Subject: Six-axis collaborative robot arm for our catalogue

We sell stands, grippers and small automation kits to workshops, test labs and technical colleges. Our customers want a six-axis arm that works beside people without a fence, for assembly, polishing and inspection. We expect to sell about 300 a year, as a premium product: safety and accuracy come before cost.

The arm must carry 7 kg at full stretch, all day. From the shoulder axis to the tool face we need at least 1,000 mm. Base and shoulder should reach 80°/s and the other joints 160°/s. The base must turn 150° either way and the tool 300°. Repeatability should be ±0.05 mm. Two people must be able to lift it onto its stand, so keep it under 32 kg.

It must notice when any moving link runs into someone. Operators teach it by leading the tool end, with the keys at the same hand, and it may follow only while that hand holds on properly. An emergency stop is to be category 1 of IEC 60204-1. Without power the arm must hold its pose.

Polishing dust and splashes call for IP54, and no cable may hang outside. There's no room for a control cabinet. Our supply gives 48 V DC and 500 W.

Tools fit ISO 9409-1-50-4-M6 and draw up to 0.6 A at 24 V from an eight-pole M8 socket. Our stands have four M10 threads on a 205 mm circle, 30° to either side of the crosswise line, and two 8 mm dowels on that line, on a 220 mm circle. The foot may be 270 mm wide and reach 200 mm behind the base axis, without plugs.

We are a precision machining and assembly shop. We can pay for small tools but not for large ones, and two fitters build everything at the bench.

**Design reasoning**

## What 7 kg at full stretch asks

I choose 451 mm from shoulder to elbow, 422 mm to the wrist and 272 mm to the tool face: 1,145 mm. At the required 1,000 mm, with the tool pointing outward, the elbow still bends by 67°, so the arm keeps clear of its stretched position.

The payload alone loads the shoulder (J2) with 7 × 9.81 × 1.145 = 79 N m. The arm's own weight brings this to about 170 N m, an estimate still to be tested. The elbow (J3) sees about 82 N m and the wrist 24 N m.

## Choices that shape the arm

| Question | Chosen | Rejected | Why it loses |
|---|---|---|---|
| Reduction | Strain wave gear | Planetary gear | One arcminute of play moves the tool 1,145 × 0.00029 = 0.33 mm |
| Sensing contact | Torque sensor in each joint | Motor current | A 70 % efficient gear hides 1.6 × 160 × 0.3 = 77 N m at J2, or 67 N at the tool |
| | | Force sensor at the tool | Blind to a push on the elbow |
| Wrist | Three axes through one point | Axes side by side | Turning the tool would also shift the wrist centre |
| Links | Cored sand castings | Die castings | Seven large tools for 300 arms a year |
| Wires through J6 | Slip ring | Twisting loom | 300° over 0.1225 m is 2,450°/m; the wires bear about 1,180 |

The links step sideways at each bending joint and curve back, so each roll axis meets its neighbours.

## One joint in three sizes

| Joint | Asked, N m | Rated / peak, N m | Motor × ratio × 0.7 | Speed | Brake at joint, frictionless |
|---|---|---|---|---|---|
| J1, J2 | 170 at J2 | 178 / 400 | 1.6 × 160 × 0.7 = 179 | 90°/s | 1.7 × 160 = 272 N m |
| J3 | 82 | 87 / 200 | 1.25 × 100 × 0.7 = 87.5 | 180°/s | 140 N m |
| J4–J6 | 24 | 31 / 70 | 0.45 × 100 × 0.7 = 31.5 | 180°/s | 45 N m |

One size down fails at both places: 87 N m against 170 at J2, and 31 against 82 at J3.

A crossed roller bearing carries each link. The torque sensor sits between the gear's fixed ring and the housing, so side loads go through the bearing and miss it. Eight spokes join its two rings. In the large size each takes 400 / (8 × 0.044) = 1,136 N at peak, a mean shear of 1,136 / (16 × 2.5) = 28 MPa. The flanks, where stress peaks, bear up to 105 MPa, against a fatigue strength of 160.

A steel ring pressed into the main bearing centres the sensor, and the sensor centres the gear. The casting needs only a clearance bore there.

## The open side of the shoulder

J2's motor side enters through the shoulder's cap opening. Its Ø110.7 sensor needs the Ø111.5 bore, which leaves a rim only 4.75 mm wide in a Ø121 drum. Two cast cheeks, 24 mm deep, stiffen it, and the loom passes in the 30 mm between them. No drive enters at the upper arm's shoulder end, so the bore there is Ø88.5 and the rim 16.25 mm. With J1 and J2 both at peak I estimate 130 MPa in these castings, against a yield of 165 in the T6 temper, which the parts list must still call for.

## Wires through turning joints

Each joint has a hollow shaft with an 18, 15 or 10 mm sleeve. One loom of twelve wires runs from drive to drive with power, bus, earth and safety lines. J4 is the hardest case: 170° over 0.152 m is 1,120°/m. A 30 mm post on its output provides part of that length.

## Stopping, and being led by hand

On a stop the drives halt the arm. Timers cut the brakes' supply after 0.4 s and the motors after 0.6 s, so the brakes hold before torque goes. A braking resistor takes the returned energy.

For teaching, a pod beside the tool carries four keys and an enabling pad on each side. Each three-position switch opens when the hand lets go or clenches.

Controller, power board and resistor sit in the foot, which has a box behind for the sockets.

## Pieces and how they are made

| Pieces | Material | Process and what it asks |
|---|---|---|
| Foot, column, five links | A356 | Sand cast, machined, painted; link and column walls 3.8 mm |
| Six drum caps | PC-ABS | Injection moulded in small tools; drafted skirts |
| Torque sensors, coupling discs, tool flange | 7075-T6 | Turned, then drilled or milled |
| Tool head, red rings, mounting rings, stator supports, encoder hubs, ring carriers, grease sleeves | 6061-T6 | Turned; related seats cut in one chucking |
| Rotor and output shafts, centring rings | 42CrMo4 | Turned from pre-hardened stock |
| Brake plates | 6061-T6 | Laser cut, faced |
| Bottom plate, side plates, socket panel | 5052-H32 | Laser cut; flat |
| Heat blocks | 6063-T6 | Sawn from a profile |
| Loom brackets | Stainless 304 | Laser cut, bent |
| Pod, key panel | PA12 | Printed from powder; no mould |
| Key mat | Silicone | Moulded |
| Bands; cable sleeves; pod grommet | NBR; PA6; silicone | Cut from tube |
| Gaskets; enabling pads | Foam; NBR | Cut from sheet |
| Circuit boards | FR4 | Reflow soldered |

Gear sets, frameless motors, bearings, seals, brakes, magnet rings, gauges, controller, sockets and switches are bought.

## Building it at the bench

Each drive is built as a gear side and a motor side, which one ring of eight screws draws together. The arm then grows link by link from the column. Shoulder and wrist receive their own drives first, so their inner screws are out of reach. They slip over a coupling disc and are held by twelve radial screws under a rubber band. J4 and J6 go into their barrels as complete units. The other drive boards follow once the loom is tied, and the caps go on last.

For service, a cap pulls off with a suction cup. Shoulder and wrist are reamed together with their discs, so a spare link must come with its disc.

## Check against the brief

| Target | Verdict |
|---|---|
| 7 kg, all day | To be tested. On estimated loads it holds while the payload's centre lies within (87 − 82) / (7 × 9.81) = 0.07 m of the tool face; J3 sets this limit. Will your tools keep within it? If not, J3 must get stronger |
| Reach 1,000 mm | Met: 1,145 mm |
| 80 and 160°/s | Met joint by joint at light load: 90 and 180°/s. At full stretch J2 alone needs 170 × 1.57 / 0.7 = 381 W of the motors' 400 W, before winding losses, so lifting full load at full speed is to be tested, and J2 and J3 can't both do it: at the asked speeds they need (170 × 1.40 + 82 × 2.79) / 0.7 = 667 W. May the controller slow them then? |
| Base 150°, tool 300° | Met: 170° and 360° either way |
| ±0.05 mm | To be tested. One step of the 17-bit output encoder is 0.055 mm at the tool, so fine positioning relies on the motor encoder |
| Under 32 kg | Met so far: specified at 27 kg; the pieces add up to about 28.7 kg, which leaves 3.3 kg for thicker shoulder walls |
| Noticing contact | To be tested. A push on the shoulder, straight at J1's axis, gives no torque in any joint. Close beside that line a short lever hides much of a squeeze, so a test there sets J1's contact limit before any arm is sold; if none is low enough, the shoulder needs a touch-sensing cover |
| Hand leading, category 1 stop | To be tested. The stop button plugs into the foot; it isn't in the model yet and must be chosen before release |
| Holding without power | Met on estimated loads: the tightest brake, J2's, holds 272 / 170 = 1.6 times |
| IP54 | To be tested |
| No outside cables, no cabinet | Met: all looms run inside, and the controller sits in the foot |
| 48 V, 500 W | Not shown yet: motors, held to 8.4 A, gates 0.1, brakes 0.6 and logic 1.3 make 10.4 A, all that 500 / 48 gives. The others' draw must be measured, and the motors' limit set from it |
| Tool face and supply | Met: standard pattern, 0.7 A at 24 V for the 0.6 asked |
| Foot | Met: stand pattern, 236 of 270 mm wide, about 175 of 200 mm behind the axis with sockets |
| Cost | Not costed |

Four more weak spots remain. The shoulder castings miss the margin they need when J1 and J2 peak together: at 165 / 130 = 1.27 one could crack and drop the arm. Their walls must get thicker, at the open rim outward only, which adds weight; by how much, and how band and cap follow the wider drum, is still to be worked out. The model below doesn't have these thicker walls yet, and can't be released without them. No metal stop limits joint travel, so besides the controller each drive's second processor must watch it on an encoder of its own, and on an overrun close the brake and cut the motor. It has the means, but this watch is still to be programmed. J4's loom is close to its twist limit, and its life at full twist must still be tested. The brake release needs the 48 V supply, so a dead arm can't be freed with it and may pin someone: each arm must come with a 48 V battery for its power inlet, used while a helper holds the arm up. The parts list doesn't have it yet.

design.py (build123d, millimetres) builds the pieces and their assembly, and ends with product, the parts list, where each made piece names the folder of its shop programs. Part 1 of 4:

FILE: design.py
"""Six-axis collaborative arm for 7 kg, with a torque sensor in each joint and the controller in its foot."""

import functools
import math
from bisect import bisect
from collections import defaultdict
from dataclasses import dataclass
from itertools import accumulate, pairwise
from typing import NamedTuple

from build123d import *


# ---------------------------------------------------------------- skeleton
SHOULDER_HEIGHT, UPPER_ARM, FOREARM, HAND = 394, 451, 422, 272
POSE = {"J2": 30, "J3": 104, "J5": 46}  # degrees from straight up
LIMITS = {"J1": 170, "J2": 120, "J3": 120, "J4": 170, "J5": 120, "J6": 360}
# Where each main bearing is seated: J1 above the floor, J4 and J6 along their links, the others off the arm's middle plane
SEAT = {"J1": 191, "J2": 28.5, "J3": 33.5, "J4": 224, "J5": 17.5, "J6": 200}
BAND_WIDTH = {"J1": 28.5, "J2": 12.5, "J3": 11.5, "J4": 10, "J5": 10.5, "J6": 10.5}
BAND_THICK, RED_WIDTH, RED_THICK = 1.5, 7, 2
JOINT_GAP = 0.5

# ---------------------------------------------------------------- shop sizes
WALL, CAP_WALL = 3.8, 2.3
PILOT = 2  # depth of a centring recess
SLIP, MILLED_SLIP = 0.04, 0.1  # play of a pilot in a turned bore, and in a milled one
GEAR_FIT = 0.01  # play of each of the four pilots between flexspline and circular spline, which so stand 0.02 off centre at most
SENSOR_PLAY = 0.3  # of torque sensor and centring ring in the housing, which has no part in centring the gear
BOND = 0.02  # play of a seat that is set in retaining compound
STRETCH = 0.01  # of a rubber band, which lies captive between its two links
LEAD_IN = 0.3
DRAFT = 0.05  # of moulded walls, on the diameter for each mm
PITCH = {2: 0.4, 2.5: 0.45, 3: 0.5, 4: 0.7, 5: 0.8, 6: 1, 8: 1.25}
CLEAR = {2: 2.4, 2.5: 2.9, 3: 3.4, 4: 4.5, 5: 5.5, 6: 6.6, 8: 9, 10: 11}
HEAD = {2: 3.8, 2.5: 4.5, 3: 5.5, 4: 7, 5: 8.5, 6: 10, 8: 13}
KEY = {2: 1.5, 2.5: 2, 3: 2.5, 4: 3, 5: 4, 6: 5, 8: 6}
SUNK_HEAD = 2.24  # ISO 10642, in diameters
DOWEL_D, DOWEL_LENGTH, DOWEL_PRESS = 4, 10, 0.01
DOWEL_FLOAT = 0.3  # of a dowel along its slot, each way
DIAMOND = (3.97, 1, 3)  # the head of a diamond pin: diameter, width of its two lands, across its relieved sides
HALF_STEP = 22.5  # between two interleaved rings of eight


# ---------------------------------------------------------------- link skins
class Knuckle(NamedTuple):
    """One end of a link: a drum about X that flows through a neck into a barrel along Z. Its dome looks to +X.
    The four outlines are corners (z, size, length over which the corner is eased)."""

    drum: float  # radius
    barrel: float  # radius
    length: float  # of the skin along Z
    back: tuple  # x of the dome and the neck's back
    crown: tuple  # radius of the back, seen along Z
    front: tuple  # x of the neck's throat
    waist: tuple  # half width
    blend: float  # between neck and drum
    cap_x: float  # the cap's seat
    cap_reach: float  # its radius on the neck's side
    rim_width: float = 4.75  # from the drum's outside to the cap's bore
    cheek: float = 0  # depth behind the seat of two cheeks that stiffen the rim


SHOULDER = Knuckle(60.5, 60.5, 200, back=((-100, 49, 1), (-27, 124, 54), (26, 124, 46), (87, 60.5, 45)), crown=((24, 77, 25), (79, 46, 25), (128, 60.5, 30)),
                   front=((70, 0, 18), (124, -60.5, 32)), waist=((86, 39, 25), (128, 60.5, 30)), blend=32, cap_x=81, cap_reach=67,
                   cheek=24)
ARM_ROOT = Knuckle(60.5, 60, 220, back=((-100, 80, 1), (-27, 123, 52), (27, 121, 46), (140, 60, 45)), crown=((24, 108, 25), (79, 78, 25), (160, 60, 30)),
                   front=((62, 31, 18), (131, -60, 32)), waist=((88, 38, 25), (136, 60, 30)), blend=14, cap_x=97, cap_reach=69,
                   rim_width=16.25, cheek=10)
ARM_TIP = Knuckle(57, 60, 220, back=((-95, 55, 1), (-25, 116, 50), (26, 123, 42), (84, 60, 45)), crown=((23, 68, 25), (74, 50, 25), (125, 60, 30)),
                  front=((76, -7, 18), (112, -60, 32)), waist=((76, 43, 25), (122, 60, 30)), blend=28, cap_x=80, cap_reach=66)
FOREARM_ROOT = Knuckle(57, 49.5, 246, back=((-95, 85, 1), (-25, 120, 48), (29, 127, 46), (147, 49.5, 45)), crown=((23, 104, 25), (76, 80, 25), (160, 49.5, 30)),
                       front=((52, 40, 18), (125, -49.5, 32)), waist=((76, 38, 25), (130, 49.5, 30)), blend=14, cap_x=98, cap_reach=71)
WRIST = Knuckle(49, 49.5, 187, back=((-82, 83, 1), (-22, 116, 42), (22, 121, 38), (96, 49.5, 45)), crown=((20, 93, 25), (66, 42, 25), (120, 49.5, 30)),
                front=((59, 9, 18), (105, -49.5, 32)), waist=((67, 35, 25), (112, 49.5, 30)), blend=28, cap_x=91, cap_reach=56)
HAND_ROOT = Knuckle(49, 49, 209, back=((-82, 64, 1), (-22, 86, 42), (22, 81, 38), (103, 49, 45)), crown=((20, 97, 25), (64, 58, 25), (130, 49, 30)),
                    front=((52, 20, 18), (91, -49, 32)), waist=((62, 35, 25), (96, 49, 30)), blend=13, cap_x=65, cap_reach=58)
RIBS, RIB_POINTS = 64, 22  # sections of a knuckle's loft, and steps round half of each
CAP_SKIRT, CAP_LIP, CAP_BORE_DEPTH, CAP_PLAY = 6, 1.5, 12, 0.2
CHEEK_GAP, CHEEK_RUN_OUT = 30, 2  # the loom's way between the cheeks; how far the bore runs past them
O_RING, SQUEEZE, GROOVE = 1.5, 0.3, (-4, -2)
MARK = (12, 4, 1)  # length, width and depth of the slots that mark a joint's zero

# ---------------------------------------------------------------- joints
HUB = 3  # the output shaft's flange, between main bearing and flexspline
TUBE_STEP = 1.4  # from the tail bearings' journal up to the flexspline's pilot
FLOAT = 0.8  # free on both sides of the tail bearings' inner rings; the sizes round that loop scatter by 0.5
CENTRING_WALL, CENTRING_PRESS = 1.8, 0.02
NOSE = 3  # the main bearing's inner ring stands out by this
BOSS = 14  # length of the thick wall behind a main bearing
SEAL_WIDTH, LARGE_WIDTH, SMALL_WIDTH = 4, 7, 4
SPOKE_LENGTH, SPOKE_THICK, SPOKE_FILLET = 6, 2.5, 1.5
FLANK_D, SLIT, SLIT_CUTTER = 5, 2, 20  # a reamed hole forms each flank of a spoke; a slit joins the two holes of a window
END_TURNS, STACK_LEDGE, WINDING_GAP = 4, 1.5, 1  # length of a winding head; the shoulder under the laminations; air between winding and metal
FOIL, FOIL_WIDTH = 0.25, 5  # of the gauges' flexible circuit, and of its finger on each spoke
SLEEVE_START, SLEEVE_LAND, SLEEVE_GROOVE = 0.6, 1, (2.2, 1.25)  # the grease sleeve's collar; width and depth of its O-ring's room
BRAKE_LENGTH, BRAKE_DISC, BRAKE_HUB, BRAKE_EAR = 13, (1.6, 3.6), 4.5, (9, 2)  # disc and hub from the brake's front; width and thickness of an ear
HUB_PITCH, HUB_RIM, HUB_FLOOR, HUB_NOTCH = 0.5, 38, 1.2, (3, 35.5)  # diameter and circle of the notches for a face spanner
# Nonius rings: outside, bore, and the circle midway between master and nonius track
MOTOR_RING, OUTPUT_RING, RING_THICK = (56, 41, 48.55), (34, 20, 26.96), 1.5
CHIP_HEIGHT, AIR_GAP = 0.9, 0.4
# Each ring's seat is measured from the faced brake plate, and DIN 988 shims of up to 1.0 in steps of 0.1 set its air gap within 0.05
MOTOR_SHIM, OUTPUT_SHIM, SHIM, RING_PILOT = (52, 42), (32, 22), 0.5, 1.4
PLATE_THICK, PLATE_BORE, INNER_CIRCLE = 7, 57.4, 56
LARGEST_PLATE = 107  # it enters the skirt of the shoulder's cap
STANDOFF, TOOL_STANDOFF, TIE_POST, STUB, BOARD_THICK, READER_THICK = 10, 15, 30, 4, 1.6, 1
BOARD_D, BOARD_BORE, BOARD_CIRCLE, NOTCH_D = 74, 14, 66, 10
READER_RADII, READER_SPAN = (9, 37), 80
# The block under the drive board's transistors: x of its sides; y of its toe, step and nose; its heights at toe and nose
SINK_X, SINK_Y, SINK_HEIGHTS = (-12.5, 5.5), (-35.5, -28.5, -10), (4, 8.4)
SINK_SCREWS, GAP_PAD = ((-8.5, -32), (1.5, -32)), 2
LEADS_WIDTH, LOOM_WIDTH = 9, 18  # of the notches that the motor's leads and the loom pass
SLIP_RING, SLIP_RING_STUB = (9.9, 24), (7, 11)  # diameter, length
STRAP = (2.5, 0.9)  # width and thickness of a cable tie
# Degrees round the motor's rear face
LOOM_AT, READER_AT, READER_SCREWS, GAUGE_AT, BRAKE_AT, BRACKET_AT, LEADS_AT, PLATE_SCREWS_AT = 10, 56, (24, 88), 157.5, 205, 182, 300, 105
BRACKET_WIDTH, BRACKET_THICK, BRACKET_HEIGHT, BRACKET_TAB = 6, 2, 9, 3.5
BRACKET_END, TIE_WAIST, BOARD_HOLE = 3.5, (3, 1.5), 3.2
TIE_MOUNT, TIE_MOUNT_AT, GLUE_LINE = (8, 12, 3.5), {"J2": 100, "J3": 84}, 0.15  # along the links that these joints turn
MOUNT_D, MOUNT_CIRCLE, LEDGE_BORE, LEDGE = 91, 84, 76, 12  # the ring that carries J4 and J6 in their barrels


@dataclass(frozen=True)
class Size:
    """One size of joint. Stations run from the main bearing's seat toward the motor."""

    name: int  # size of the strain wave gear
    ratio: int
    torque: tuple  # rated, peak
    speed: int
    motor: tuple  # N m, amps: rated torque through a gear of 70 %, and 41 V of back EMF at most at full speed
    brake: tuple  # diameter, N m, watts: it holds 1.6 times weight and payload or more, and with the gear's friction slips under the peak torque
    screw: int
    bearing_d: float
    bearing_width: float
    bearing_circle: float
    inner_ring: float
    out_screw: tuple  # diameter, length, circle
    web: float
    flange: float
    sensor_front: float
    spoke: float  # width at its waist
    main_length: float
    spline_d: float
    spline_width: float
    spline_screw: tuple  # length, circle
    spline_dowel: tuple  # diameter, length, how far it stands in the torque sensor
    cup: tuple  # diameter, length to the circular spline
    boss: tuple  # diameter, thickness
    flex_screw: tuple  # diameter, length, circle
    wave_screw: tuple  # diameter, length, circle
    tube: tuple  # outside, bore, the sleeve's bore
    large: tuple  # number, bore, outside
    small: tuple
    seal: tuple  # shaft, outside
    stator: tuple  # outside, bore, length
    rotor_bore: float
    support_d: float
    support_circle: float
    grams: tuple  # main bearing, gear set, motor, brake

    spline_z = property(lambda s: HUB + s.cup[1])
    support_z = property(lambda s: s.spline_z + s.spline_width)
    seal_z = property(lambda s: s.support_z + PILOT)
    large_z = property(lambda s: s.seal_z + SEAL_WIDTH + 1.5)
    stator_z = property(lambda s: s.large_z + LARGE_WIDTH)
    stator_end = property(lambda s: s.stator_z + s.stator[2])
    brake_z = property(lambda s: s.stator_end + 1)
    plate_z = property(lambda s: s.brake_z + BRAKE_LENGTH)
    support_end = property(lambda s: s.plate_z - BRAKE_EAR[1])
    tail_z = property(lambda s: s.stator_end)
    hub_z = property(lambda s: s.tail_z + 2 * SMALL_WIDTH + FLOAT)
    carrier_z = property(lambda s: s.plate_z - 3)
    shaft_end = property(lambda s: s.plate_z + 1.7)
    deck_z = property(lambda s: s.plate_z + PLATE_THICK)
    rings_z = property(lambda s: s.deck_z - CHIP_HEIGHT - AIR_GAP - RING_THICK)
    shims_z = property(lambda s: s.rings_z - SHIM)
    tube_end = property(lambda s: s.shims_z - HUB_FLOOR)
    sleeve_end = property(lambda s: s.rings_z - 0.2)
    neck = property(lambda s: s.small[2] + 5)  # of the rotor shaft, inside the brake
    brake_hub = property(lambda s: (s.neck + 5, s.neck + 1))  # diameter, across its flats
    groove_d = property(lambda s: s.centring_bore - 2 * SLEEVE_GROOVE[1])
    board_z = property(lambda s: s.deck_z + STANDOFF)
    spokes_z = property(lambda s: s.flange + s.sensor_front)
    pilot_d = property(lambda s: s.cup[0] + 3)
    centring_bore = property(lambda s: s.inner_ring + 4)
    centring_d = property(lambda s: s.centring_bore + 2 * CENTRING_WALL)
    flange_bore = property(lambda s: s.centring_d + SENSOR_PLAY)
    sensor_bore = property(lambda s: min(s.inner_ring + 3, s.bearing_circle - 3 * s.screw + 0.6))
    face = property(lambda s: s.bearing_width + NOSE)  # of the output, ahead of the seat


LARGE = Size(32, ratio=160, torque=(178, 400), speed=90, motor=(1.6, 8), brake=(78, 1.7, 10), screw=5, bearing_d=112, bearing_width=22.5, bearing_circle=100, inner_ring=84,
             out_screw=(6, 20, 68), web=9, flange=7, sensor_front=11, spoke=16, main_length=35, spline_d=110, spline_width=14, spline_screw=(30, 100), cup=(82, 28),
             boss=(54, 4), flex_screw=(8, 20, 40), wave_screw=(3, 25, 33.5), tube=(25, 21, 18), large=(6808, 40, 52), small=(6705, 25, 32), seal=(43, 53),
             stator=(94, 58, 24), rotor_bore=47, support_d=108, support_circle=101, spline_dowel=(6, 14, 4.5), grams=(1150, 890, 620, 290))
MEDIUM = Size(25, ratio=100, torque=(87, 200), speed=180, motor=(1.25, 8), brake=(71, 1.4, 10), screw=4, bearing_d=95, bearing_width=18.5, bearing_circle=85, inner_ring=68,
              out_screw=(5, 16, 52), web=7, flange=6, sensor_front=8.5, spoke=11, main_length=30, spline_d=85, spline_width=10, spline_screw=(25, 75), cup=(64, 24),
              boss=(43, 3.5), flex_screw=(6, 16, 32), wave_screw=(3, 20, 28.5), tube=(20, 17, 15), large=(6807, 35, 47), small=(6704, 20, 27), seal=(38, 48),
              stator=(85, 52, 20), rotor_bore=42, support_d=98, support_circle=91.5, spline_dowel=(5, 12, 4.5), grams=(760, 420, 400, 250))
SMALL = Size(17, ratio=100, torque=(31, 70), speed=180, motor=(0.45, 3), brake=(56, 0.45, 7), screw=3, bearing_d=70, bearing_width=16.5, bearing_circle=62, inner_ring=48,
             out_screw=(4, 16, 36), web=7, flange=5, sensor_front=7, spoke=6, main_length=25, spline_d=60, spline_width=6.5, spline_screw=(20, 54), cup=(44, 20),
             boss=(31, 3), flex_screw=(4, 12, 24), wave_screw=(2, 16, 21), tube=(15, 12, 10), large=(6805, 25, 37), small=(6702, 15, 21), seal=(28, 37),
             stator=(60, 38, 19), rotor_bore=30, support_d=73, support_circle=66.5, spline_dowel=(3, 8, 3), grams=(360, 150, 200, 150))
SIZES = {"J1": LARGE, "J2": LARGE, "J3": MEDIUM, "J4": SMALL, "J5": SMALL, "J6": SMALL}
SPLINE_DOWELS = {LARGE: "Large dowel", MEDIUM: "Medium dowel", SMALL: "Small dowel"}


class Coupling(NamedTuple):
    """The disc on a roll joint's output. Four dowels in its face turn the next link, and radial screws under the band hold that on it."""

    size: Size
    knuckle: Knuckle
    seat: float  # the joint's seat along that link
    end: float  # of the link
    band: float
    d: float
    screw: tuple  # diameter, length


COUPLINGS = {"J1": Coupling(LARGE, SHOULDER, SHOULDER_HEIGHT - SEAT["J1"], 194.5, BAND_WIDTH["J1"], 108, (5, 16)),
             "J4": Coupling(SMALL, WRIST, FOREARM - SEAT["J4"], 181, BAND_WIDTH["J4"], 88, (3, 12))}
COUPLING_SCREWS, COUPLING_LEDGE, COLLAR_FLOOR = 12, 8, 7  # how many; width and thickness of the ledge that the link stands on
FOREARM_END, HAND_END = FOREARM - COUPLINGS["J4"].end - JOINT_GAP, 203

# ---------------------------------------------------------------- base
FOOT_D, RIM_HEIGHT, SKIRT_D, SEAM_D, SEAM_Z, SEAM_GAP = 236, 9, 208, 175, 48, 0.8
COLUMN_TOP, COLUMN_WAIST = SHOULDER_HEIGHT - COUPLINGS["J1"].end - JOINT_GAP, (144, 101)  # diameter at a height
RIM_CORNER, RIM_ARC = (91, 100), 20  # behind, the rim runs out into two corners, from this angle on
RIM_EDGE, RIM_DRAFT = 3, 1.5
RECESS_ANGLE, RECESS_DEPTH = 76, 5
BOLT_CIRCLE, BOLTS_AT, BOLT_POCKET = 205, (30, 150, 210, 330), 19  # M10
BOLT_FLARE, BOX_BLEND = ((96.5, 6.5), (106, 16)), (12, 10, 3)  # radii and half widths of the flanks beside a bolt; radii between box and cone, from the rim up
FOOT_DOWELS = 220  # circle of the two 8 H7 holes
BOX_WIDTH, BOX_HEIGHT, BOX_FRONT, BOX_REAR, BOX_LEAN, BOX_WALL = 104, 76, 40, 170, 18, 7
SEAM_RISE = ((-22, SEAM_Z), (26, 60), (54, BOX_HEIGHT + 1))  # y and z of the seam where it climbs over the box
SIDE_PLATE = ((112, 14), (157, 14), (141, 64), (112, 64))  # y, z
SIDE_SCREWS, SIDE_WINDOW, SIDE_SEAT, COVER_THICK = ((116.5, 40), (143.5, 40)), (130, 39, 14, 34), 49.5, 1.5
SADDLE_D, DECK_Z, DECK_BORE, COLUMN_BORE, COLUMN_CIRCLE, COLUMN_FLANGE = 150, 40, 108, 118, 133, 12
HATCH = (168, 76, 150)  # the opening under the foot: diameter, and width and reach of its part under the box
HATCH_LEDGE, BOTTOM_Z, BOTTOM_THICK = 10, 0.5, 3
GASKET_WIDTH, GASKET_THICK, REBATE = 2, 2, 1.4  # round each opening, so that its plate seats on metal
BOTTOM_SCREWS = ((-34, -82), (34, -82), (-89, 0), (89, 0), (-43, 95), (43, 95), (-28, 155), (28, 155))
PANEL, PANEL_Z, PANEL_WINDOW = (86, 58, 2), 41, (66, 46)
PANEL_SOCKETS = {"Cell socket": (0, 0), "Power inlet": (-21, -12), "Stop socket": (21, 12), "Ethernet socket": (21, -12)}
PANEL_PLACES, BUTTON_D = {"Power switch": (-21, 13), "Release button": (0, 17.5), **PANEL_SOCKETS}, 8
CONTROLLER, CONTROLLER_Y, POWER_BOARD, POWER_Y, RESISTOR_AT = (88, 54, 14), -39, (112, 58), 25, (0, 76)
PLUG_POST = (16, -20)  # on the power board: it takes the push on the plugs of loom and controller, between which it stands
RESISTOR, RESISTOR_LUGS = (50, 29, 15), 70

# ---------------------------------------------------------------- tool head; heights from the J6 seat
HEAD_FRONT, HEAD_EDGE, HEAD_BORE = 65, 7, 66
FLANGE_PLATE, FLANGE_Z, FLANGE_CIRCLE = 83, 58, 74
NOTCH_WIDTH, NOTCH_FLOOR, SOCKET_Z = 16, 42.5, 53
TOOL_BOARD_D = 64
POD_INNER, POD_CORNER, POD_FOOT = 52, 10, (22, 45, 60)  # heights where the foot begins, steps out and ends
POD_ROWS = ((22, 82, 24), (-24, 88, 27.5), (-70, 104, 31))  # height, outer face, half width
POD_END, POD_SLANT, PANEL_THICK = (72, -49), 31, 4
POD_EDGE, KEY_PANEL, KEY_PANEL_AT = 2.2, (39.5, 53.4, 8), (-1, 0)  # radius of the rim round the key panel; the panel's sizes and corner
PAD, PAD_THICK, PAD_SUNK, PAD_TRAVEL = ((55, -48), (84, -33), (73, -6)), 4, 2, 2.5  # x, z
POD_SCREWS, POD_DUCT = ((-13, 40), (13, 40)), (7, 50)  # y, z; diameter, z
KEYS, KEY_D, BUTTON_BOARD, KEY_ROOM = ((-6.5, -9), (-6.5, 9), (6.5, -9), (6.5, 9)), 8, (28, 38), 3
MAT_SQUEEZE, KEY_RISE = 0.7, 1.5
GROMMET = (7.3, 4.5, 12)  # outside, bore, length
ENABLING_SWITCH = (72, -29, 12, 8)  # x, z, across, depth


# ================================================================ features
class Holes(NamedTuple):
    """Like holes that go down from a plane."""

    plane: Plane
    spots: tuple
    d: float
    depth: float
    kind: str = "drilled"  # or tapped, reamed, flat
    blind: bool = False
    sink: float = 0  # diameter of a countersink
    fine: float = 0  # pitch of a fine thread

    pitch = property(lambda h: h.fine or PITCH[h.d])
    drill = property(lambda h: h.d - h.pitch if h.kind == "tapped" else round(h.d - 0.2, 1) if h.kind == "reamed" else h.d)
    run_out = property(lambda h: 2 * h.pitch if h.kind == "tapped" else 0.6)  # of the drill, past tap or reamer


def polar(radius, degrees):
    return radius * math.cos(math.radians(degrees)), radius * math.sin(math.radians(degrees))


def circle_of(d, count=8, first=0):
    return tuple(polar(d / 2, first + 360 * k / count) for k in range(count))


def corners_of(width, depth, y=0):
    return tuple((i * width / 2, y + j * depth / 2) for i in (-1, 1) for j in (-1, 1))


def top(z, plane=Plane.XY):
    return plane.offset(z)


def under(z, plane=Plane.XY):
    """The plane at that height, looking the other way."""
    return Plane(plane.offset(z).origin, plane.x_dir, -plane.z_dir)


def radial(radius, degrees, z, plane=Plane.XY):
    """The plane that touches a cylinder there; its x runs along the axis."""
    out = plane.x_dir * polar(1, degrees)[0] + plane.y_dir * polar(1, degrees)[1]
    return Plane(plane.offset(z).origin + out * radius, plane.z_dir, out)


def steps(z, *rows):
    """Corners (diameter, z) of a stepped outline from z on; each row is a diameter and the z at which it ends."""
    return [corner for (_, start), (d, end) in pairwise([(0, z), *rows]) for corner in ((d, start), (d, end))]


def section(outside, inside=None, lead_in=LEAD_IN):
    """The closed half section between two outlines of rising z, with a lead-in on each square outside corner."""
    loop = [*outside, *(inside or [(0, outside[0][1]), (0, outside[-1][1])])[::-1]]
    loop = [Vector(d / 2, z) for (d, z), following in zip(loop, loop[1:] + loop[:1]) if math.dist((d, z), following) > 1e-6]
    corners = []
    for a, b, c in zip(loop[-1:] + loop, loop, loop[1:] + loop[:1]):
        come, go = (b - a).normalized(), (c - b).normalized()
        if lead_in and b.X and come.cross(go).Z > 0.99 and min((b - a).length, (c - b).length) > 2.2 * lead_in:
            corners += [b - come * lead_in, b + go * lead_in]
        elif abs(come.cross(go).Z) > 1e-6:
            corners.append(b)
    return [(2 * p.X, p.Y) for p in corners]


def ring(outside, inside, start, end, lead_in=LEAD_IN):
    return section(steps(start, (outside, end)), steps(start, (inside, end)), lead_in)


def turned(corners, plane=Plane.XY, mode=Mode.ADD):
    """Revolves a half section about the plane's normal."""
    with BuildSketch(Plane(plane.origin, plane.x_dir, -plane.y_dir)) as half:
        with BuildLine():
            Polyline([(d / 2, z) for d, z in corners], close=True)
        make_face()
    return revolve(half.sketch, Axis(plane.origin, plane.z_dir), mode=mode)


def bored(outline, plane=Plane.XY):
    turned(section(outline, lead_in=0), plane, Mode.SUBTRACT)


def with_lead_ins(outline):
    """A stepped bore with a lead-in wherever it narrows."""
    corners = outline[:1]
    for (d0, z), (d1, _) in zip(outline[1::2], outline[2::2]):
        small, way = min(d0, d1), 1 if d1 < d0 else -1
        corners += [(max(d0, d1), z), (small + 2 * LEAD_IN, z), (small, z + way * LEAD_IN)][::way]
    return corners + outline[-1:]


def drilled(*sets):
    tools = []
    for h in sets:
        pilot = steps(-h.depth - h.run_out, (h.drill, -h.depth)) if h.blind else []
        mouth = [(h.d, (h.d - h.sink) / 2), (h.sink, 0)] if h.sink else [(h.d, 0)]
        tool = turned(section([*pilot, (h.d, -h.depth), *mouth], lead_in=0), mode=Mode.PRIVATE)
        tools += [h.plane.location * Pos(x, y) * tool for x, y in h.spots]
    add(tools, mode=Mode.SUBTRACT)


def rounded(plane, width, depth, radius, at=(0, 0)):
    with BuildSketch(plane) as sketch, Locations(at):
        RectangleRounded(width, depth, radius)
    return sketch.sketch


def rounded_polygon(plane, corners, radius, grow=0):
    with BuildSketch(plane) as sketch:
        Polygon(*corners, align=None)
        fillet(sketch.vertices(), radius)
        if grow:
            offset(amount=grow)
    return sketch.sketch


def flats(across, start, end):
    with Locations([(way * (across / 2 + 5), 0, start) for way in (-1, 1)]):
        Box(10, across, end - start, align=STANDING, mode=Mode.SUBTRACT)


STANDING = (Align.CENTER, Align.CENTER, Align.MIN)


# ================================================================ the skin of a link
def eased(t, ease):
    """A ramp that starts at 0, its corner eased over that length to each side."""
    return max(t, 0) + (max(ease - abs(t), 0) ** 3 / (6 * ease * ease) if ease > 1e-6 else 0)


def outline(corners):
    slopes = [0, *((b[1] - a[1]) / (b[0] - a[0]) for a, b in pairwise(corners)), 0]
    bends = [(z, q - p, ease) for (z, _, ease), (p, q) in zip(corners, pairwise(slopes))]
    return lambda z: corners[0][1] + sum(bend * eased(z - at, ease) for at, bend, ease in bends)


def dot(a, b):
    return sum(u * v for u, v in zip(a, b))


def along(point, way, far):
    return [u + far * v for u, v in zip(point, way)]


def surface(k):
    """Neck and drum are blended, and the back is creased across both. Gives the function that drops a point onto this surface."""
    throat = ((k.drum, 0.75 * k.waist[0][1], 20), k.waist[-1])
    crease = ((0.3 * k.drum, 8, 15), (1.3 * k.drum, 12, 20), (k.crown[-1][0] + 5, 0, 25))
    curves = [outline(corners) for corners in (k.back, k.crown, k.front, k.waist, throat, crease)]
    row = functools.lru_cache(4)(lambda z: [curve(z) for curve in curves])

    def height(x, y, z):
        back, crown, front, half, depth, soft = row(z)
        neck = math.hypot(max(front + depth - x, 0) * half / depth, y, 1.5 * eased(0.75 * k.drum - z, 15)) - half
        drum = math.hypot(y, z) - k.drum
        side = drum - eased(drum - neck, k.blend)
        return side + eased(math.hypot(max(x - back + crown, 0), y) - crown - side, soft)

    def drop(point, across=(0, 0, 0)):
        for _ in range(3):
            off = height(*point)
            normal = [(height(*along(point, way, 1e-4)) - off) / 1e-4 for way in ((1, 0, 0), (0, 1, 0), (0, 0, 1))]
            normal = along(normal, across, -dot(normal, across))
            point = along(point, normal, -off / dot(normal, normal))
        return point, [v / math.hypot(*normal) for v in normal]

    return drop


def contour(drop, start, across, done):
    """Points and normals where the plane through start cuts the surface."""
    line = [drop(start, across)]
    while len(line) < 5 or not done(line[-1][0]):
        point, n = line[-1]
        line.append(drop(along(point, [across[i - 2] * n[i - 1] - across[i - 1] * n[i - 2] for i in range(3)], 2), across))
    return line


def spread(line, count, bend, passes):
    """Points along a contour, closer together where it bends."""
    def find(run, at):
        i = min(bisect(run, at), len(run) - 1) - 1
        return i, (at - run[i]) / (run[i + 1] - run[i])

    arc = [0, *accumulate(math.dist(a[0], b[0]) for a, b in pairwise(line))]
    weighted = [0, *accumulate(math.dist(a[0], b[0]) + bend(a[1], b[1]) for a, b in pairwise(line))]
    spots = [arc[i] + t * (arc[i + 1] - arc[i]) for i, t in (find(weighted, weighted[-1] * j / count) for j in range(count + 1))]
    for _ in range(passes):
        spots[1:-1] = [(a + 2 * b + c) / 4 for a, b, c in zip(spots, spots[1:], spots[2:])]
    return [[u + t * (v - u) for u, v in zip(line[i][0], line[i + 1][0])] for i, t in (find(arc, spot) for spot in spots)]


def drum_end(k):
    return k.front[0][1] - k.blend - 12


@functools.cache
def ribs(k):
    """Half sections that fan out round the throat, from the barrel to the drum."""
    drop, end = surface(k), drum_end(k)
    front = contour(drop, (-k.barrel, 0, k.length), (0, -1, 0), lambda p: p[0] < end + 3 and p[2] < k.drum + 0.5) + [((end, 0, k.drum), (0, 0, 1))]
    back = contour(drop, (k.barrel, 0, k.length), (0, 1, 0), lambda p: p[0] < end + 3) + [((end, 0, -k.drum), (0, 0, -1))]
    front = spread(front, RIBS, lambda a, b: 150 * max(a[2] * b[0] - a[0] * b[2], 0), 12)
    back = spread(back, RIBS, lambda a, b: 50 * math.dist(a, b), 6)
    halves = []
    for f, b in zip(front, back):
        across = [(f[2] - b[2]) / math.dist(f, b), 0, (b[0] - f[0]) / math.dist(f, b)]
        half = contour(drop, b, across, lambda p: p[1] < 3) + [drop(f, across)]
        halves.append([drop(point) for point in spread(half, RIB_POINTS, lambda m, n: 55 * math.dist(m, n), 3)][::-1])
    return halves


@functools.cache
def skin(k, wall=0, tip=None):
    """The loft through a knuckle's ribs, or the room inside a wall. The upper arm runs on into a second knuckle, its tip."""
    rows = [[along(point, normal, -wall) for point, normal in rib] for rib in ribs(k)]
    if tip:
        rows = rows[::-1] + [[(-x, y, UPPER_ARM - z) for x, y, z in (along(point, normal, -wall) for point, normal in rib[::-1])] for rib in ribs(tip)]
    edges = []
    for row in rows:
        line = [Vector(x, y * (0 < j < RIB_POINTS), z) for j, (x, y, z) in enumerate(row)]
        ways = [Vector(0, (8 * line[1].Y - line[2].Y) / 6, 0), Vector(0, (line[-3].Y - 8 * line[-2].Y) / 6, 0)]
        edges.append(Edge.make_spline(line, ways, parameters=list(range(RIB_POINTS + 1)), scale=False))
    half = Shell.make_loft([Wire([edge]) for edge in edges]).face()
    ends = [Face(Wire([edge, edge.mirror(Plane.XZ)])) for edge in (edges[0], edges[-1])]
    return Solid(Shell([half, half.mirror(Plane.XZ), *ends]))


# ================================================================ links
TIP = Pos(0, 0, UPPER_ARM) * Rot(0, 180, 0)  # the elbow's knuckle in the upper arm


class End(NamedTuple):
    """A machined end of a casting: the half sections of its thick walls and of its cuts about a plane's normal, and its holes."""

    plane: Plane
    walls: list
    cuts: list
    holes: list


def drum_plane(x, at=Location()):
    return Plane(at * Plane((x, 0, 0), (0, 0, 1), (1, 0, 0)).location)


def barrel_plane(z):
    return Plane((0, 0, z), (1, 0, 0), (0, 0, -1))


def main_holes(s, plane=Plane.XY):
    return Holes(under(0, plane), circle_of(s.bearing_circle, 8, HALF_STEP), CLEAR[s.screw], s.flange)


def output_holes(s, plane=Plane.XY):
    """Screws, dowel and cable bracket of whatever a joint turns."""
    d, _, circle = s.out_screw
    face = under(s.face, plane)
    return [Holes(face, circle_of(circle, 8, HALF_STEP), CLEAR[d], s.web), Holes(face, circle_of(circle, 1), DOWEL_D, s.web, "reamed"),
            Holes(top(s.face + s.web, plane), circle_of(INNER_CIRCLE, 1, 180), 3, s.web + PILOT * (s.inner_ring < INNER_CIRCLE), "tapped")]


def motor_end(s, plane, radius, nose, seat, thick=BAND_THICK):
    """A flange with the main bearing ahead of it and the torque sensor behind; the band lies on its nose."""
    bore = steps(-60, (2 * radius + 4, -nose), (s.bearing_d + MILLED_SLIP, 0), (s.flange_bore, s.flange), (sensor_d(s), BOSS + 1))
    return End(plane, [ring(2 * radius - 1, 0, -60, BOSS, 0)],
               [section(with_lead_ins(bore), lead_in=0), ring(2 * radius + 8, 2 * (radius - thick), -nose - 1, seat - nose, 0)], [main_holes(s, plane)])


def output_end(s, plane, radius):
    """A collar round the main bearing, and a web that is screwed to its inner ring."""
    start, back = PILOT + JOINT_GAP, s.face + s.web
    bore = steps(-40, (2 * radius + 4, start), (s.bearing_d + 2, s.face - PILOT), (s.inner_ring + MILLED_SLIP, s.face), (s.tube[1], back), (web_face(s), back + 3))
    return End(plane, [section(steps(-40, (2 * radius + 12, start + 4), (2 * radius - 1, back + 1.5)), lead_in=0)],
               [section(with_lead_ins(bore), lead_in=0)], output_holes(s, plane))


def web_face(s):
    return max(s.out_screw[2] + HEAD[s.out_screw[0]], INNER_CIRCLE + BRACKET_WIDTH) + 4


def cap_bore(k):
    return 2 * (k.drum - k.rim_width)


def cap_end(k, at=Location()):
    """A seat and a bore, with a groove for the O-ring."""
    bore = steps(-max(CAP_BORE_DEPTH, k.cheek + CHEEK_RUN_OUT), (cap_bore(k), 0), (2 * k.cap_reach, 60))
    return End(drum_plane(k.cap_x, at), [ring(200, 0, -CAP_SKIRT, 60, 0)], [section(with_lead_ins(bore), lead_in=0), ring(cap_bore(k) + O_RING, 0, *GROOVE, 0)], [])


def ledge_end(seat, end, seat_d=0):
    """A barrel with a ledge for a mounting ring, and perhaps a seat for a red ring."""
    plane, rest = barrel_plane(seat), SMALL.flange + PILOT
    bore = steps(-40, (110, seat - end), (MOUNT_D, rest), (LEDGE_BORE, rest + LEDGE + 1))
    return End(plane, [ring(110, 0, -40, rest + LEDGE, 0)],
               [section(with_lead_ins(bore), lead_in=0)] + [ring(110, seat_d, seat - end - 1, seat - end + RED_WIDTH, 0)] * bool(seat_d),
               [Holes(under(rest, plane), circle_of(MOUNT_CIRCLE), 3, 8, "tapped", blind=True)])


def coupling_screws(c, radius, plane=Plane.XY):
    return [radial(radius, 360 * k / COUPLING_SCREWS, c.size.face + (c.size.web - PILOT) / 2, plane) for k in range(COUPLING_SCREWS)]


def coupling_dowels(c, plane=Plane.XY, d=DOWEL_D - DOWEL_PRESS, beyond=0):
    """Reamed at the press size through disc and link, screwed together. The link's holes are then eased to H7, and the two stay a marked pair."""
    return Holes(under(c.size.face - PILOT, plane), circle_of(c.d - COUPLING_LEDGE - 1, 4, 45), d, PILOT + c.size.web + beyond, "reamed")


def collar_end(c):
    """A barrel that slips over a coupling disc."""
    s, plane, start, outside = c.size, barrel_plane(c.seat), c.seat - c.end, c.knuckle.barrel - BAND_THICK
    skirt = [(s.bearing_d + 1.5, s.face - PILOT)] * (s.bearing_d > c.d)
    bore = steps(-20, (130, start), *skirt, (c.d, s.face + s.web), (c.d - 2 * COUPLING_LEDGE, s.face + s.web + 8))
    d = c.screw[0]
    return End(plane, [ring(130, 0, -20, s.face + s.web + COLLAR_FLOOR, 0)], [section(with_lead_ins(bore), lead_in=0), ring(130, 2 * outside, start - 1, start + c.band, 0)],
               [*(Holes(spot, ((0, 0),), CLEAR[d], outside - c.d / 2 + 1, sink=SUNK_HEAD * d + 0.6) for spot in coupling_screws(c, outside, plane)),
                coupling_dowels(c, plane, DOWEL_D, COLLAR_FLOOR)])


def motor_drum(joint, k, at=Location()):
    return motor_end(SIZES[joint], drum_plane(-SEAT[joint], at), k.drum, PILOT, BAND_WIDTH[joint])


def output_drum(joint, k):
    return output_end(SIZES[joint], drum_plane(SEAT[joint]), k.drum)


def sensor_d(s):
    return s.bearing_d - 1


class Link(NamedTuple):
    knuckle: Knuckle
    ends: dict
    marks: tuple = ()
    tip: Knuckle = None


LINKS = {
    "shoulder": Link(SHOULDER, {"collar": collar_end(COUPLINGS["J1"]), "motor": motor_drum("J2", SHOULDER), "cap": cap_end(SHOULDER)}),
    "upper arm": Link(ARM_ROOT, {"output": output_drum("J2", ARM_ROOT), "cap": cap_end(ARM_ROOT), "motor": motor_drum("J3", ARM_TIP, TIP),
                                 "tip cap": cap_end(ARM_TIP, TIP)}, tip=ARM_TIP),
    "forearm": Link(FOREARM_ROOT, {"output": output_drum("J3", FOREARM_ROOT), "cap": cap_end(FOREARM_ROOT), "ledge": ledge_end(SEAT["J4"], FOREARM_END)},
                    (radial(FOREARM_ROOT.barrel, 90, FOREARM_END - 9),)),
    "wrist": Link(WRIST, {"collar": collar_end(COUPLINGS["J4"]), "motor": motor_drum("J5", WRIST), "cap": cap_end(WRIST)},
                  (radial(WRIST.barrel, 90, 154), radial(WRIST.drum, -90, -2, drum_plane(0)))),
    "hand": Link(HAND_ROOT, {"output": output_drum("J5", HAND_ROOT), "cap": cap_end(HAND_ROOT),
                             "ledge": ledge_end(SEAT["J6"], HAND_END, 2 * (HAND_ROOT.barrel - RED_THICK))}, (radial(HAND_ROOT.drum, -90, 43, drum_plane(0)),)),
}


def mark_slot(plane):
    with BuildSketch(plane.offset(-MARK[2])) as slot:
        SlotOverall(*MARK[:2])
    extrude(slot.sketch, 3, mode=Mode.SUBTRACT)


def link_room(link):
    """What the wall, the thick ends and the cheeks leave free."""
    k = link.knuckle
    with BuildPart() as room:
        add(skin(k, WALL, link.tip))
        for end in link.ends.values():
            for wall in end.walls:
                turned(wall, end.plane, Mode.SUBTRACT)
        if k.cheek:
            with BuildSketch(drum_plane(k.cap_x)):
                Circle(k.length)
                Rectangle(3 * k.length, CHEEK_GAP, mode=Mode.SUBTRACT)
            extrude(amount=-k.cheek, mode=Mode.SUBTRACT)
    return room.part


def cast_link(link):
    room = link_room(link)
    with BuildPart() as part:
        add(skin(link.knuckle, 0, link.tip))
        for end in link.ends.values():
            for cut in end.cuts:
                turned(cut, end.plane, Mode.SUBTRACT)
        add(room, mode=Mode.SUBTRACT)
        drilled(*(holes for end in link.ends.values() for holes in end.holes))
        for plane in link.marks:
            mark_slot(plane)
    return part.part


def make_shoulder():
    return cast_link(LINKS["shoulder"])


def make_upper_arm():
    return cast_link(LINKS["upper arm"])


def make_forearm():
    return cast_link(LINKS["forearm"])


def make_wrist():
    return cast_link(LINKS["wrist"])


def make_hand():
    return cast_link(LINKS["hand"])


def o_ring_bore(k):
    return cap_bore(k) - O_RING


def dome(k, wall=0):
    reach = 2 * (k.cap_reach - CAP_PLAY)
    with BuildPart(mode=Mode.PRIVATE) as part:
        add(skin(k, wall))
        turned(section([(reach, 0), (reach - 60 * DRAFT, 60)], lead_in=0), drum_plane(k.cap_x), Mode.INTERSECT)
    return part.part


def skirt_section(k):
    """A pilot, the land that squeezes the O-ring, and a bead that snaps past it"""
    pilot, land = cap_bore(k) - 2 * CAP_PLAY, o_ring_bore(k) + 2 * SQUEEZE
    inside, bead = land - 2 * CAP_LIP, GROOVE[0] - 0.3
    return section([(land - 0.6, -CAP_SKIRT), (land + 0.3, bead - 0.4), (land - 0.1, bead), (land + 0.1, -1.5), (pilot - DRAFT, -1), (pilot, 0), (pilot + 40 * DRAFT, 40)],
                   [(inside + CAP_SKIRT * DRAFT, -CAP_SKIRT), (inside - 40 * DRAFT, 40)], 0)


def cap_hollow(k):
    with BuildPart(mode=Mode.PRIVATE) as hollow:
        add(dome(k, CAP_WALL))
        turned(skirt_section(k), drum_plane(k.cap_x), Mode.SUBTRACT)
    return hollow.part


def make_cap(k):
    """The dome of a drum, drawn off with a suction cup. Its seam lies at the crease"""
    with BuildPart() as part:
        turned(skirt_section(k), drum_plane(k.cap_x))
        split(bisect_by=drum_plane(k.cap_x), keep=Keep.BOTTOM)
        add(dome(k) - cap_hollow(k))
    return part.part


def make_o_ring(bore):
    with BuildPart() as part:
        Torus((bore + O_RING) / 2, O_RING / 2)
    return part.part


BAND_RADIUS = {"J1": SHOULDER.barrel, "J2": SHOULDER.drum, "J3": ARM_TIP.drum, "J4": WRIST.barrel, "J5": WRIST.drum, "J6": HAND_ROOT.barrel}


def make_ring(corners):
    with BuildPart() as part:
        turned(corners)
    return part.part


def band_section(joint):
    """The bore is drawn as cut, the outside as fitted"""
    return ring(2 * BAND_RADIUS[joint], round(2 * (BAND_RADIUS[joint] - BAND_THICK) * (1 - STRETCH), 1), 0, BAND_WIDTH[joint], 0)


def make_band(joint):
    return make_ring(band_section(joint))


def red_ring_section(joint):
    return ring(2 * BAND_RADIUS[joint], 2 * (BAND_RADIUS[joint] - RED_THICK) + 0.1, 0, RED_WIDTH)


def make_base_ring():
    return make_ring(red_ring_section("J1"))


RING_MARK = radial(HAND_ROOT.barrel, 90, RED_WIDTH / 2)


def make_hand_ring():
    with BuildPart() as part:
        turned(red_ring_section("J6"))
        mark_slot(RING_MARK)
    return part.part


# ================================================================ base
J1_TAIL = Plane((0, 0, SEAT["J1"]), (0, 1, 0), (0, 0, -1))
COLUMN_END = motor_end(LARGE, J1_TAIL, SHOULDER.barrel, COLUMN_TOP - SEAT["J1"], RED_WIDTH, RED_THICK)
COLUMN_SCREWS = circle_of(COLUMN_CIRCLE, 8, HALF_STEP)
COLUMN_HOLES = Holes(under(SEAM_Z), COLUMN_SCREWS, 6, COLUMN_FLANGE, "tapped")
BOX_SLOPE = math.tan(math.radians(BOX_LEAN))
PANEL_SEAT = Plane((0, BOX_REAR - PANEL_Z * BOX_SLOPE, PANEL_Z), (-1, 0, 0), (0, *polar(1, BOX_LEAN))).offset(-1.6)
PANEL_SCREWS = corners_of(PANEL[0] - 10, PANEL[1] - 10)
SIDE_SEATS = [Plane((SIDE_SEAT, 0, 0), (0, 1, 0), (1, 0, 0)), Plane((-SIDE_SEAT - COVER_THICK, 0, 0), (0, 1, 0), (1, 0, 0))]
BOLTS = tuple(polar(BOLT_CIRCLE / 2, angle) for angle in BOLTS_AT)
BOTTOM_TOP = BOTTOM_Z + BOTTOM_THICK
FOOT_HOLES = {
    "above": [Holes(top(SEAM_Z), BOLTS, BOLT_POCKET, SEAM_Z - RIM_HEIGHT + 1, "flat"), Holes(top(RIM_HEIGHT - 1), BOLTS, CLEAR[10], RIM_HEIGHT - 1),
              Holes(top(SEAM_Z), COLUMN_SCREWS, CLEAR[6], SEAM_Z - DECK_Z)],
    "below": [Holes(under(BOTTOM_TOP), tuple((x, -y) for x, y in BOTTOM_SCREWS), 3, 6, "tapped", blind=True),
              Holes(under(DECK_Z), COLUMN_SCREWS, 12, 1, "flat"), Holes(under(0), circle_of(FOOT_DOWELS, 2), 8, 6, "reamed", blind=True)],
    "rear": [Holes(PANEL_SEAT, PANEL_SCREWS, 3, BOX_WALL, "tapped")],
    "right": [Holes(SIDE_SEATS[0], SIDE_SCREWS, 3, BOX_WALL, "tapped")],
    "left": [Holes(under(COVER_THICK, SIDE_SEATS[1]), tuple((y, -z) for y, z in SIDE_SCREWS), 3, BOX_WALL, "tapped")],
}
CONTROLLER_SCREWS = corners_of(CONTROLLER[0] - 10, CONTROLLER[1] - 10, CONTROLLER_Y)
POWER_SCREWS = (*corners_of(POWER_BOARD[0] - 9, POWER_BOARD[1] - 9), PLUG_POST)
RESISTOR_SCREWS = corners_of(39.7, 21.4)[::3]


def below_seam(gap=0):
    """All that lies under the seam between column and foot."""
    with BuildPart(mode=Mode.PRIVATE) as part:
        with BuildSketch(Plane.YZ):
            with BuildLine():
                rise = ThreePointArc(*((y + gap, z - gap) for y, z in SEAM_RISE))
                Polyline(rise @ 1, (FOOT_D, (rise @ 1).Y), (FOOT_D, -10), (-FOOT_D, -10), (-FOOT_D, SEAM_Z - gap), rise @ 0)
            make_face()
        extrude(amount=FOOT_D, both=True)
    return part.part


def column_cone(less=0):
    with BuildPart(mode=Mode.PRIVATE) as part:
        with BuildSketch(Plane.XZ):
            with BuildLine():
                flank = ThreePointArc((SEAM_D / 2 - less, SEAM_Z), (COLUMN_WAIST[0] / 2 - less, COLUMN_WAIST[1]), (SHOULDER.barrel - less, COLUMN_TOP - RED_WIDTH))
                Polyline(flank @ 1, (SHOULDER.barrel - less - 0.3, COLUMN_TOP + 2), (0, COLUMN_TOP + 2), (0, SEAM_Z), flank @ 0)
            make_face()
        revolve(axis=Axis.Z)
    return part.part


def column_room():
    with BuildPart(mode=Mode.PRIVATE) as room:
        add(column_cone(WALL))
        turned(ring(SADDLE_D - 10, 0, SEAM_Z + COLUMN_FLANGE, SEAT["J1"] - BOSS, 0), mode=Mode.INTERSECT)
    return room.part


def saddle_room():
    """Where the column steps in behind the foot's saddle."""
    with BuildPart(mode=Mode.PRIVATE) as room:
        turned(ring(SEAM_D + 4, SADDLE_D - 2, SEAM_Z - 5, BOX_HEIGHT + 10, 0))
        add(below_seam(), mode=Mode.INTERSECT)
    return room.part

def make_column():
    with BuildPart() as part:
        add(column_cone())
        add([column_room(), saddle_room()], mode=Mode.SUBTRACT)
        bored(with_lead_ins(steps(SEAM_Z - 1, (SEAM_D + 4, SEAM_Z), (COLUMN_BORE, SEAM_Z + COLUMN_FLANGE + 1))))
        for cut in COLUMN_END.cuts:
            turned(cut, J1_TAIL, Mode.SUBTRACT)
        drilled(COLUMN_HOLES, *COLUMN_END.holes)
    return part.part


def box_body(wall=0, floor=0):
    with BuildPart(mode=Mode.PRIVATE) as box:
        levels = []
        for z in (floor, BOX_HEIGHT - 0.6 * wall):
            front, rear = BOX_FRONT + 0.6 * wall + z / 50, BOX_REAR - wall - z * BOX_SLOPE
            levels.append(rounded(top(z), BOX_WIDTH - 2 * wall - z / 25, rear - front, 7 - wall / 2, (0, (front + rear) / 2)))
        loft(levels, ruled=True)
        fillet(box.edges().group_by(Axis.Z)[-1], 4 - wall / 4)
    return box.part


def hatch(z, grow=0):
    with BuildSketch(top(z)) as sketch:
        Circle(HATCH[0] / 2 + grow)
        Rectangle(HATCH[1] + 2 * grow, HATCH[2] + grow, align=(Align.CENTER, Align.MIN))
        fillet(sketch.vertices().filter_by(lambda v: v.Y > 1), 8)
    return sketch.sketch


def panel_window(plane, grow=0):
    return rounded(plane, *(size + 2 * grow for size in PANEL_WINDOW), 5.5 + grow)


def side_window(plane, grow=0):
    return rounded(plane, *(size + 2 * grow for size in SIDE_WINDOW[2:]), 3.5 + grow, SIDE_WINDOW[:2])


def make_gasket(opening, level):
    with BuildPart() as part:
        extrude(opening(level, GASKET_WIDTH), GASKET_THICK)
        extrude(opening(level), GASKET_THICK, mode=Mode.SUBTRACT)
    return part.part


def rim(z, less):
    radius, (x, y) = FOOT_D / 2 - less, (size - less for size in RIM_CORNER)
    with BuildSketch(top(z)) as sketch:
        with BuildLine():
            arc = ThreePointArc(polar(radius, 180 - RIM_ARC), (0, -radius), polar(radius, RIM_ARC))
            Polyline(arc @ 1, (x, y), (-x, y), arc @ 0)
        make_face()
        fillet(sketch.vertices().group_by(Axis.Y)[-1], 4)
    return sketch.sketch


def blend_section(d, z, radius):
    """The hollow between the box's side and the cone, where this has that diameter."""
    cone, side = d / 2 - 0.1, (BOX_WIDTH - z / 25) / 2 - 0.1
    centre = Vector(side + radius, math.sqrt((cone + radius) ** 2 - (side + radius) ** 2))
    with BuildSketch(top(z)) as sketch:
        with BuildLine():
            arc = RadiusArc(centre.normalized() * cone, (side, centre.Y), radius)
            Polyline(arc @ 1, (side - 1, math.sqrt(cone**2 - side**2) - 1), arc @ 0)
        make_face()
    return sketch.sketch


def foot_body(floor=0):
    """Rim, cone, saddle and box, with the recess in front."""
    slope = (SKIRT_D - SEAM_D) / (SEAM_Z - RIM_HEIGHT)
    cone = [(SKIRT_D, RIM_HEIGHT), *((SEAM_D - 0.72 * slope * (z - SEAM_Z), z) for z in (SEAM_Z, BOX_HEIGHT - 5, BOX_HEIGHT - 1))]
    with BuildPart(mode=Mode.PRIVATE) as recess:
        turned(section(steps(-5, (FOOT_D + 10, SEAM_Z)), [(SKIRT_D - 2 * RECESS_DEPTH + 1, -5), (SKIRT_D - 2 * RECESS_DEPTH, RIM_HEIGHT), (SEAM_D - 2 * RECESS_DEPTH, SEAM_Z)], 0))
        with BuildSketch(top(-5)):
            Polygon((0, 0), polar(FOOT_D, -90 - RECESS_ANGLE / 2), polar(FOOT_D, -90 + RECESS_ANGLE / 2), align=None)
        extrude(amount=SEAM_Z + 10, taper=-1.5, mode=Mode.INTERSECT)
    with BuildPart(mode=Mode.PRIVATE) as body:
        extrude(rim(floor, floor * math.tan(math.radians(RIM_DRAFT))), RIM_HEIGHT - floor, taper=RIM_DRAFT)
        fillet(body.edges().group_by(Axis.Z)[-1], RIM_EDGE)
        turned(section(cone, lead_in=0))
        add(below_seam(SEAM_GAP), mode=Mode.INTERSECT)
        add(recess.part, mode=Mode.SUBTRACT)
        with BuildSketch(top(RIM_HEIGHT)), Locations([Rot(0, 0, angle) for angle in BOLTS_AT]):
            Polygon(*((x, -y) for x, y in BOLT_FLARE), *BOLT_FLARE[::-1], align=None)
        extrude(amount=SEAM_Z - RIM_HEIGHT, taper=-1.5, mode=Mode.SUBTRACT)
        add(box_body(floor=floor))
        blend = loft([blend_section(d, z, radius) for (d, z), radius in zip(cone, BOX_BLEND)], ruled=True, mode=Mode.PRIVATE)
        add([blend, blend.mirror(Plane.YZ)])
        bored([(SADDLE_D, SEAM_Z - SEAM_GAP), (SADDLE_D + 2, BOX_HEIGHT + 5)])
    return body.part


def foot_room():
    with BuildPart(mode=Mode.PRIVATE) as room:
        add(box_body(BOX_WALL, RIM_HEIGHT + 4))
        bored(steps(DECK_Z, (SADDLE_D + 14, BOX_HEIGHT)))
        turned(section([(BOLT_CIRCLE - BOLT_POCKET - 2 * WALL, RIM_HEIGHT + 4), (SEAM_D - 13, DECK_Z)], lead_in=0))
        extrude(hatch(-5), RIM_HEIGHT + 10)
    return room.part


def make_foot():
    with BuildPart() as part:
        add(foot_body())
        turned(section(steps(DECK_Z, (SADDLE_D - 5, SEAM_Z), (COLUMN_BORE - 0.1, SEAM_Z + PILOT)), lead_in=0))
        add(foot_room(), mode=Mode.SUBTRACT)
        bored(steps(DECK_Z - 1, (DECK_BORE, SEAM_Z + 5)))
        extrude(hatch(0, HATCH_LEDGE + 0.3), BOTTOM_TOP, mode=Mode.SUBTRACT)
        extrude(hatch(BOTTOM_TOP, GASKET_WIDTH), REBATE, mode=Mode.SUBTRACT)
        extrude(rounded(PANEL_SEAT, PANEL[0] + 1, PANEL[1] + 1, 5.5), 3, mode=Mode.SUBTRACT)
        extrude(panel_window(PANEL_SEAT), -BOX_WALL, mode=Mode.SUBTRACT)
        extrude(panel_window(PANEL_SEAT, GASKET_WIDTH), -REBATE, mode=Mode.SUBTRACT)
        for seat, way in ((SIDE_SEATS[0], 1), (SIDE_SEATS[1].offset(COVER_THICK), -1)):
            extrude(rounded_polygon(seat, SIDE_PLATE, 3, 0.4), 3 * way, mode=Mode.SUBTRACT)
            extrude(side_window(seat), -BOX_WALL * way, mode=Mode.SUBTRACT)
            extrude(side_window(seat, GASKET_WIDTH), -REBATE * way, mode=Mode.SUBTRACT)
        drilled(*(holes for side in FOOT_HOLES.values() for holes in side))
    return part.part


BOTTOM_SUNK = (*BOTTOM_SCREWS, *CONTROLLER_SCREWS)
BOTTOM_HOLES = [Holes(under(0), tuple((x, -y) for x, y in BOTTOM_SUNK), CLEAR[3], BOTTOM_THICK, sink=SUNK_HEAD * 3),
                Holes(top(BOTTOM_THICK), tuple((x, y + POWER_Y) for x, y in POWER_SCREWS), 3, BOTTOM_THICK, "tapped"),
                Holes(top(BOTTOM_THICK), tuple((x + RESISTOR_AT[0], y + RESISTOR_AT[1]) for x, y in RESISTOR_SCREWS), 3, BOTTOM_THICK, "tapped")]


def make_bottom_plate():
    with BuildPart() as part:
        extrude(hatch(0, HATCH_LEDGE), BOTTOM_THICK)
        drilled(*BOTTOM_HOLES)
    return part.part


def make_side_plate():
    with BuildPart() as part:
        extrude(rounded_polygon(Plane.XY, SIDE_PLATE, 3), COVER_THICK)
        drilled(Holes(top(COVER_THICK), SIDE_SCREWS, CLEAR[3], COVER_THICK))
    return part.part


def make_socket_panel():
    """Four M12 sockets with M16 bodies, a push button and a 19 x 13 rocker switch."""
    with BuildPart() as part:
        with BuildSketch():
            RectangleRounded(*PANEL[:2], 5)
            with Locations(*PANEL_SOCKETS.values()):
                Circle(8.1, mode=Mode.SUBTRACT)
            with Locations(PANEL_PLACES["Release button"]):
                Circle(BUTTON_D / 2 + 0.1, mode=Mode.SUBTRACT)
            with Locations(PANEL_PLACES["Power switch"]):
                Rectangle(19.2, 12.9, mode=Mode.SUBTRACT)
        extrude(amount=PANEL[2])
        drilled(Holes(top(PANEL[2]), PANEL_SCREWS, CLEAR[3], PANEL[2]))
    return part.part


def make_power_board():
    with BuildPart() as part:
        extrude(rounded(Plane.XY, *POWER_BOARD, 3), BOARD_THICK)
        drilled(Holes(top(BOARD_THICK), POWER_SCREWS, BOARD_HOLE, BOARD_THICK))
    return part.part


# ================================================================ tool head and pod
HEAD_START, HEAD_FLOOR = HAND_END + JOINT_GAP - SEAT["J6"], SMALL.face + SMALL.web
FLANGE_FACE = HAND - SEAT["J6"]
FLANGE_SCREWS, DOWEL_AT, DOWEL_RISE = circle_of(FLANGE_CIRCLE, 6, 30), 60, 3.5
TOOL_SCREWS = circle_of(INNER_CIRCLE, 3)
HEAD_MARK = radial(HAND_ROOT.barrel, 90, 39)
HEAD_HOLES = {
    "rear": [*output_holes(SMALL)[:2], Holes(under(SMALL.face - PILOT), TOOL_SCREWS, 3, SMALL.web + PILOT, "tapped")],
    "front": [Holes(top(FLANGE_Z), FLANGE_SCREWS, 3, 6, "tapped", blind=True),
              Holes(top(FLANGE_Z), circle_of(FLANGE_CIRCLE, 1, DOWEL_AT), DOWEL_D, DOWEL_LENGTH - DOWEL_RISE, "reamed", blind=True)],
    "bracket": output_holes(SMALL)[2:],
    "socket": [Holes(radial(NOTCH_FLOOR, 180, SOCKET_Z), ((0, 0),), 8, 10.5, "tapped", fine=0.5)],
    "pod": [Holes(Plane.YZ.offset(HAND_ROOT.barrel), POD_SCREWS, 4, 11, "tapped", blind=True), Holes(Plane.YZ.offset(HAND_ROOT.barrel), ((0, POD_DUCT[1]),), POD_DUCT[0], 17)],
}
# ISO 9409-1-50-4-M6
FLANGE_HOLES = [Holes(top(FLANGE_FACE), circle_of(50, 4, 45), 6, 9, "tapped", blind=True), Holes(top(FLANGE_FACE), circle_of(50, 1), 6, 7, "reamed", blind=True),
                Holes(top(HEAD_FRONT), FLANGE_SCREWS, CLEAR[3], HEAD_FRONT - FLANGE_Z, sink=SUNK_HEAD * 3),
                Holes(under(FLANGE_Z), circle_of(FLANGE_CIRCLE, 1, -DOWEL_AT), DOWEL_D, DOWEL_RISE + 0.5, "reamed", blind=True)]
POD_SEAT = Plane((POD_END[0], 0, POD_END[1]), (polar(1, POD_SLANT)[0], 0, polar(1, POD_SLANT)[1]), (polar(1, POD_SLANT)[1], 0, -polar(1, POD_SLANT)[0]))
KEY_PANEL_SCREWS, POD_SCREW_SEAT, MAT_THICK = ((0, -23.5), (0, 23.5)), 75, 1
MAT_RIM = KEY_ROOM + MAT_SQUEEZE


def head_section():
    s, d = SMALL, 2 * HAND_ROOT.barrel
    return section(steps(HEAD_START, (d - 2 * BAND_THICK, HEAD_START + BAND_WIDTH["J6"]), (d, HEAD_FRONT - HEAD_EDGE)) + [(d - 2 * HEAD_EDGE, HEAD_FRONT)],
                   steps(HEAD_START, (MOUNT_D, s.face - PILOT), (s.inner_ring + SLIP, s.face), (s.tube[1], HEAD_FLOOR), (HEAD_BORE, FLANGE_Z), (FLANGE_PLATE, HEAD_FRONT)))


def socket_notch():
    return rounded(radial(NOTCH_FLOOR, 180, SOCKET_Z), 2 * NOTCH_WIDTH, NOTCH_WIDTH, 3.5, (NOTCH_WIDTH / 2 + 1, 0))


def make_tool_head():
    with BuildPart() as part:
        turned(head_section())
        with BuildSketch(Plane.XZ), Locations((HAND_ROOT.barrel - HEAD_EDGE, HEAD_FRONT - HEAD_EDGE)):
            Circle(HEAD_EDGE)
            Rectangle(HEAD_EDGE, HEAD_EDGE, align=Align.MIN, mode=Mode.INTERSECT)
        revolve(axis=Axis.Z)
        extrude(socket_notch(), 10, mode=Mode.SUBTRACT)
        mark_slot(HEAD_MARK)
        drilled(*(holes for side in HEAD_HOLES.values() for holes in side))
    return part.part


def flange_section():
    """ISO 9409-1-50-4-M6: a rim of 63 h8 and a recess of 31.5 H7."""
    return section(steps(FLANGE_Z, (FLANGE_PLATE - SLIP, HEAD_FRONT), (63, FLANGE_FACE)), steps(FLANGE_Z, (0, FLANGE_FACE - 6), (31.5, FLANGE_FACE)))


def make_tool_flange():
    with BuildPart() as part:
        turned(flange_section())
        drilled(*FLANGE_HOLES)
    return part.part


def pod_side(way):
    """The flat cheek of the pod on that side, with the head's x and z as its own axes."""
    (z0, _, y0), (z1, _, y1) = POD_ROWS[0], POD_ROWS[-1]
    slope = (y1 - y0) / (z1 - z0)
    return Plane((0, way * (y0 - slope * z0), 0), (1, 0, 0), (0, -1, way * slope))


def key_panel_outline(grow=0):
    width, depth, corner = KEY_PANEL
    return rounded(POD_SEAT, width + 2 * grow, depth + 2 * grow, corner + grow, KEY_PANEL_AT)
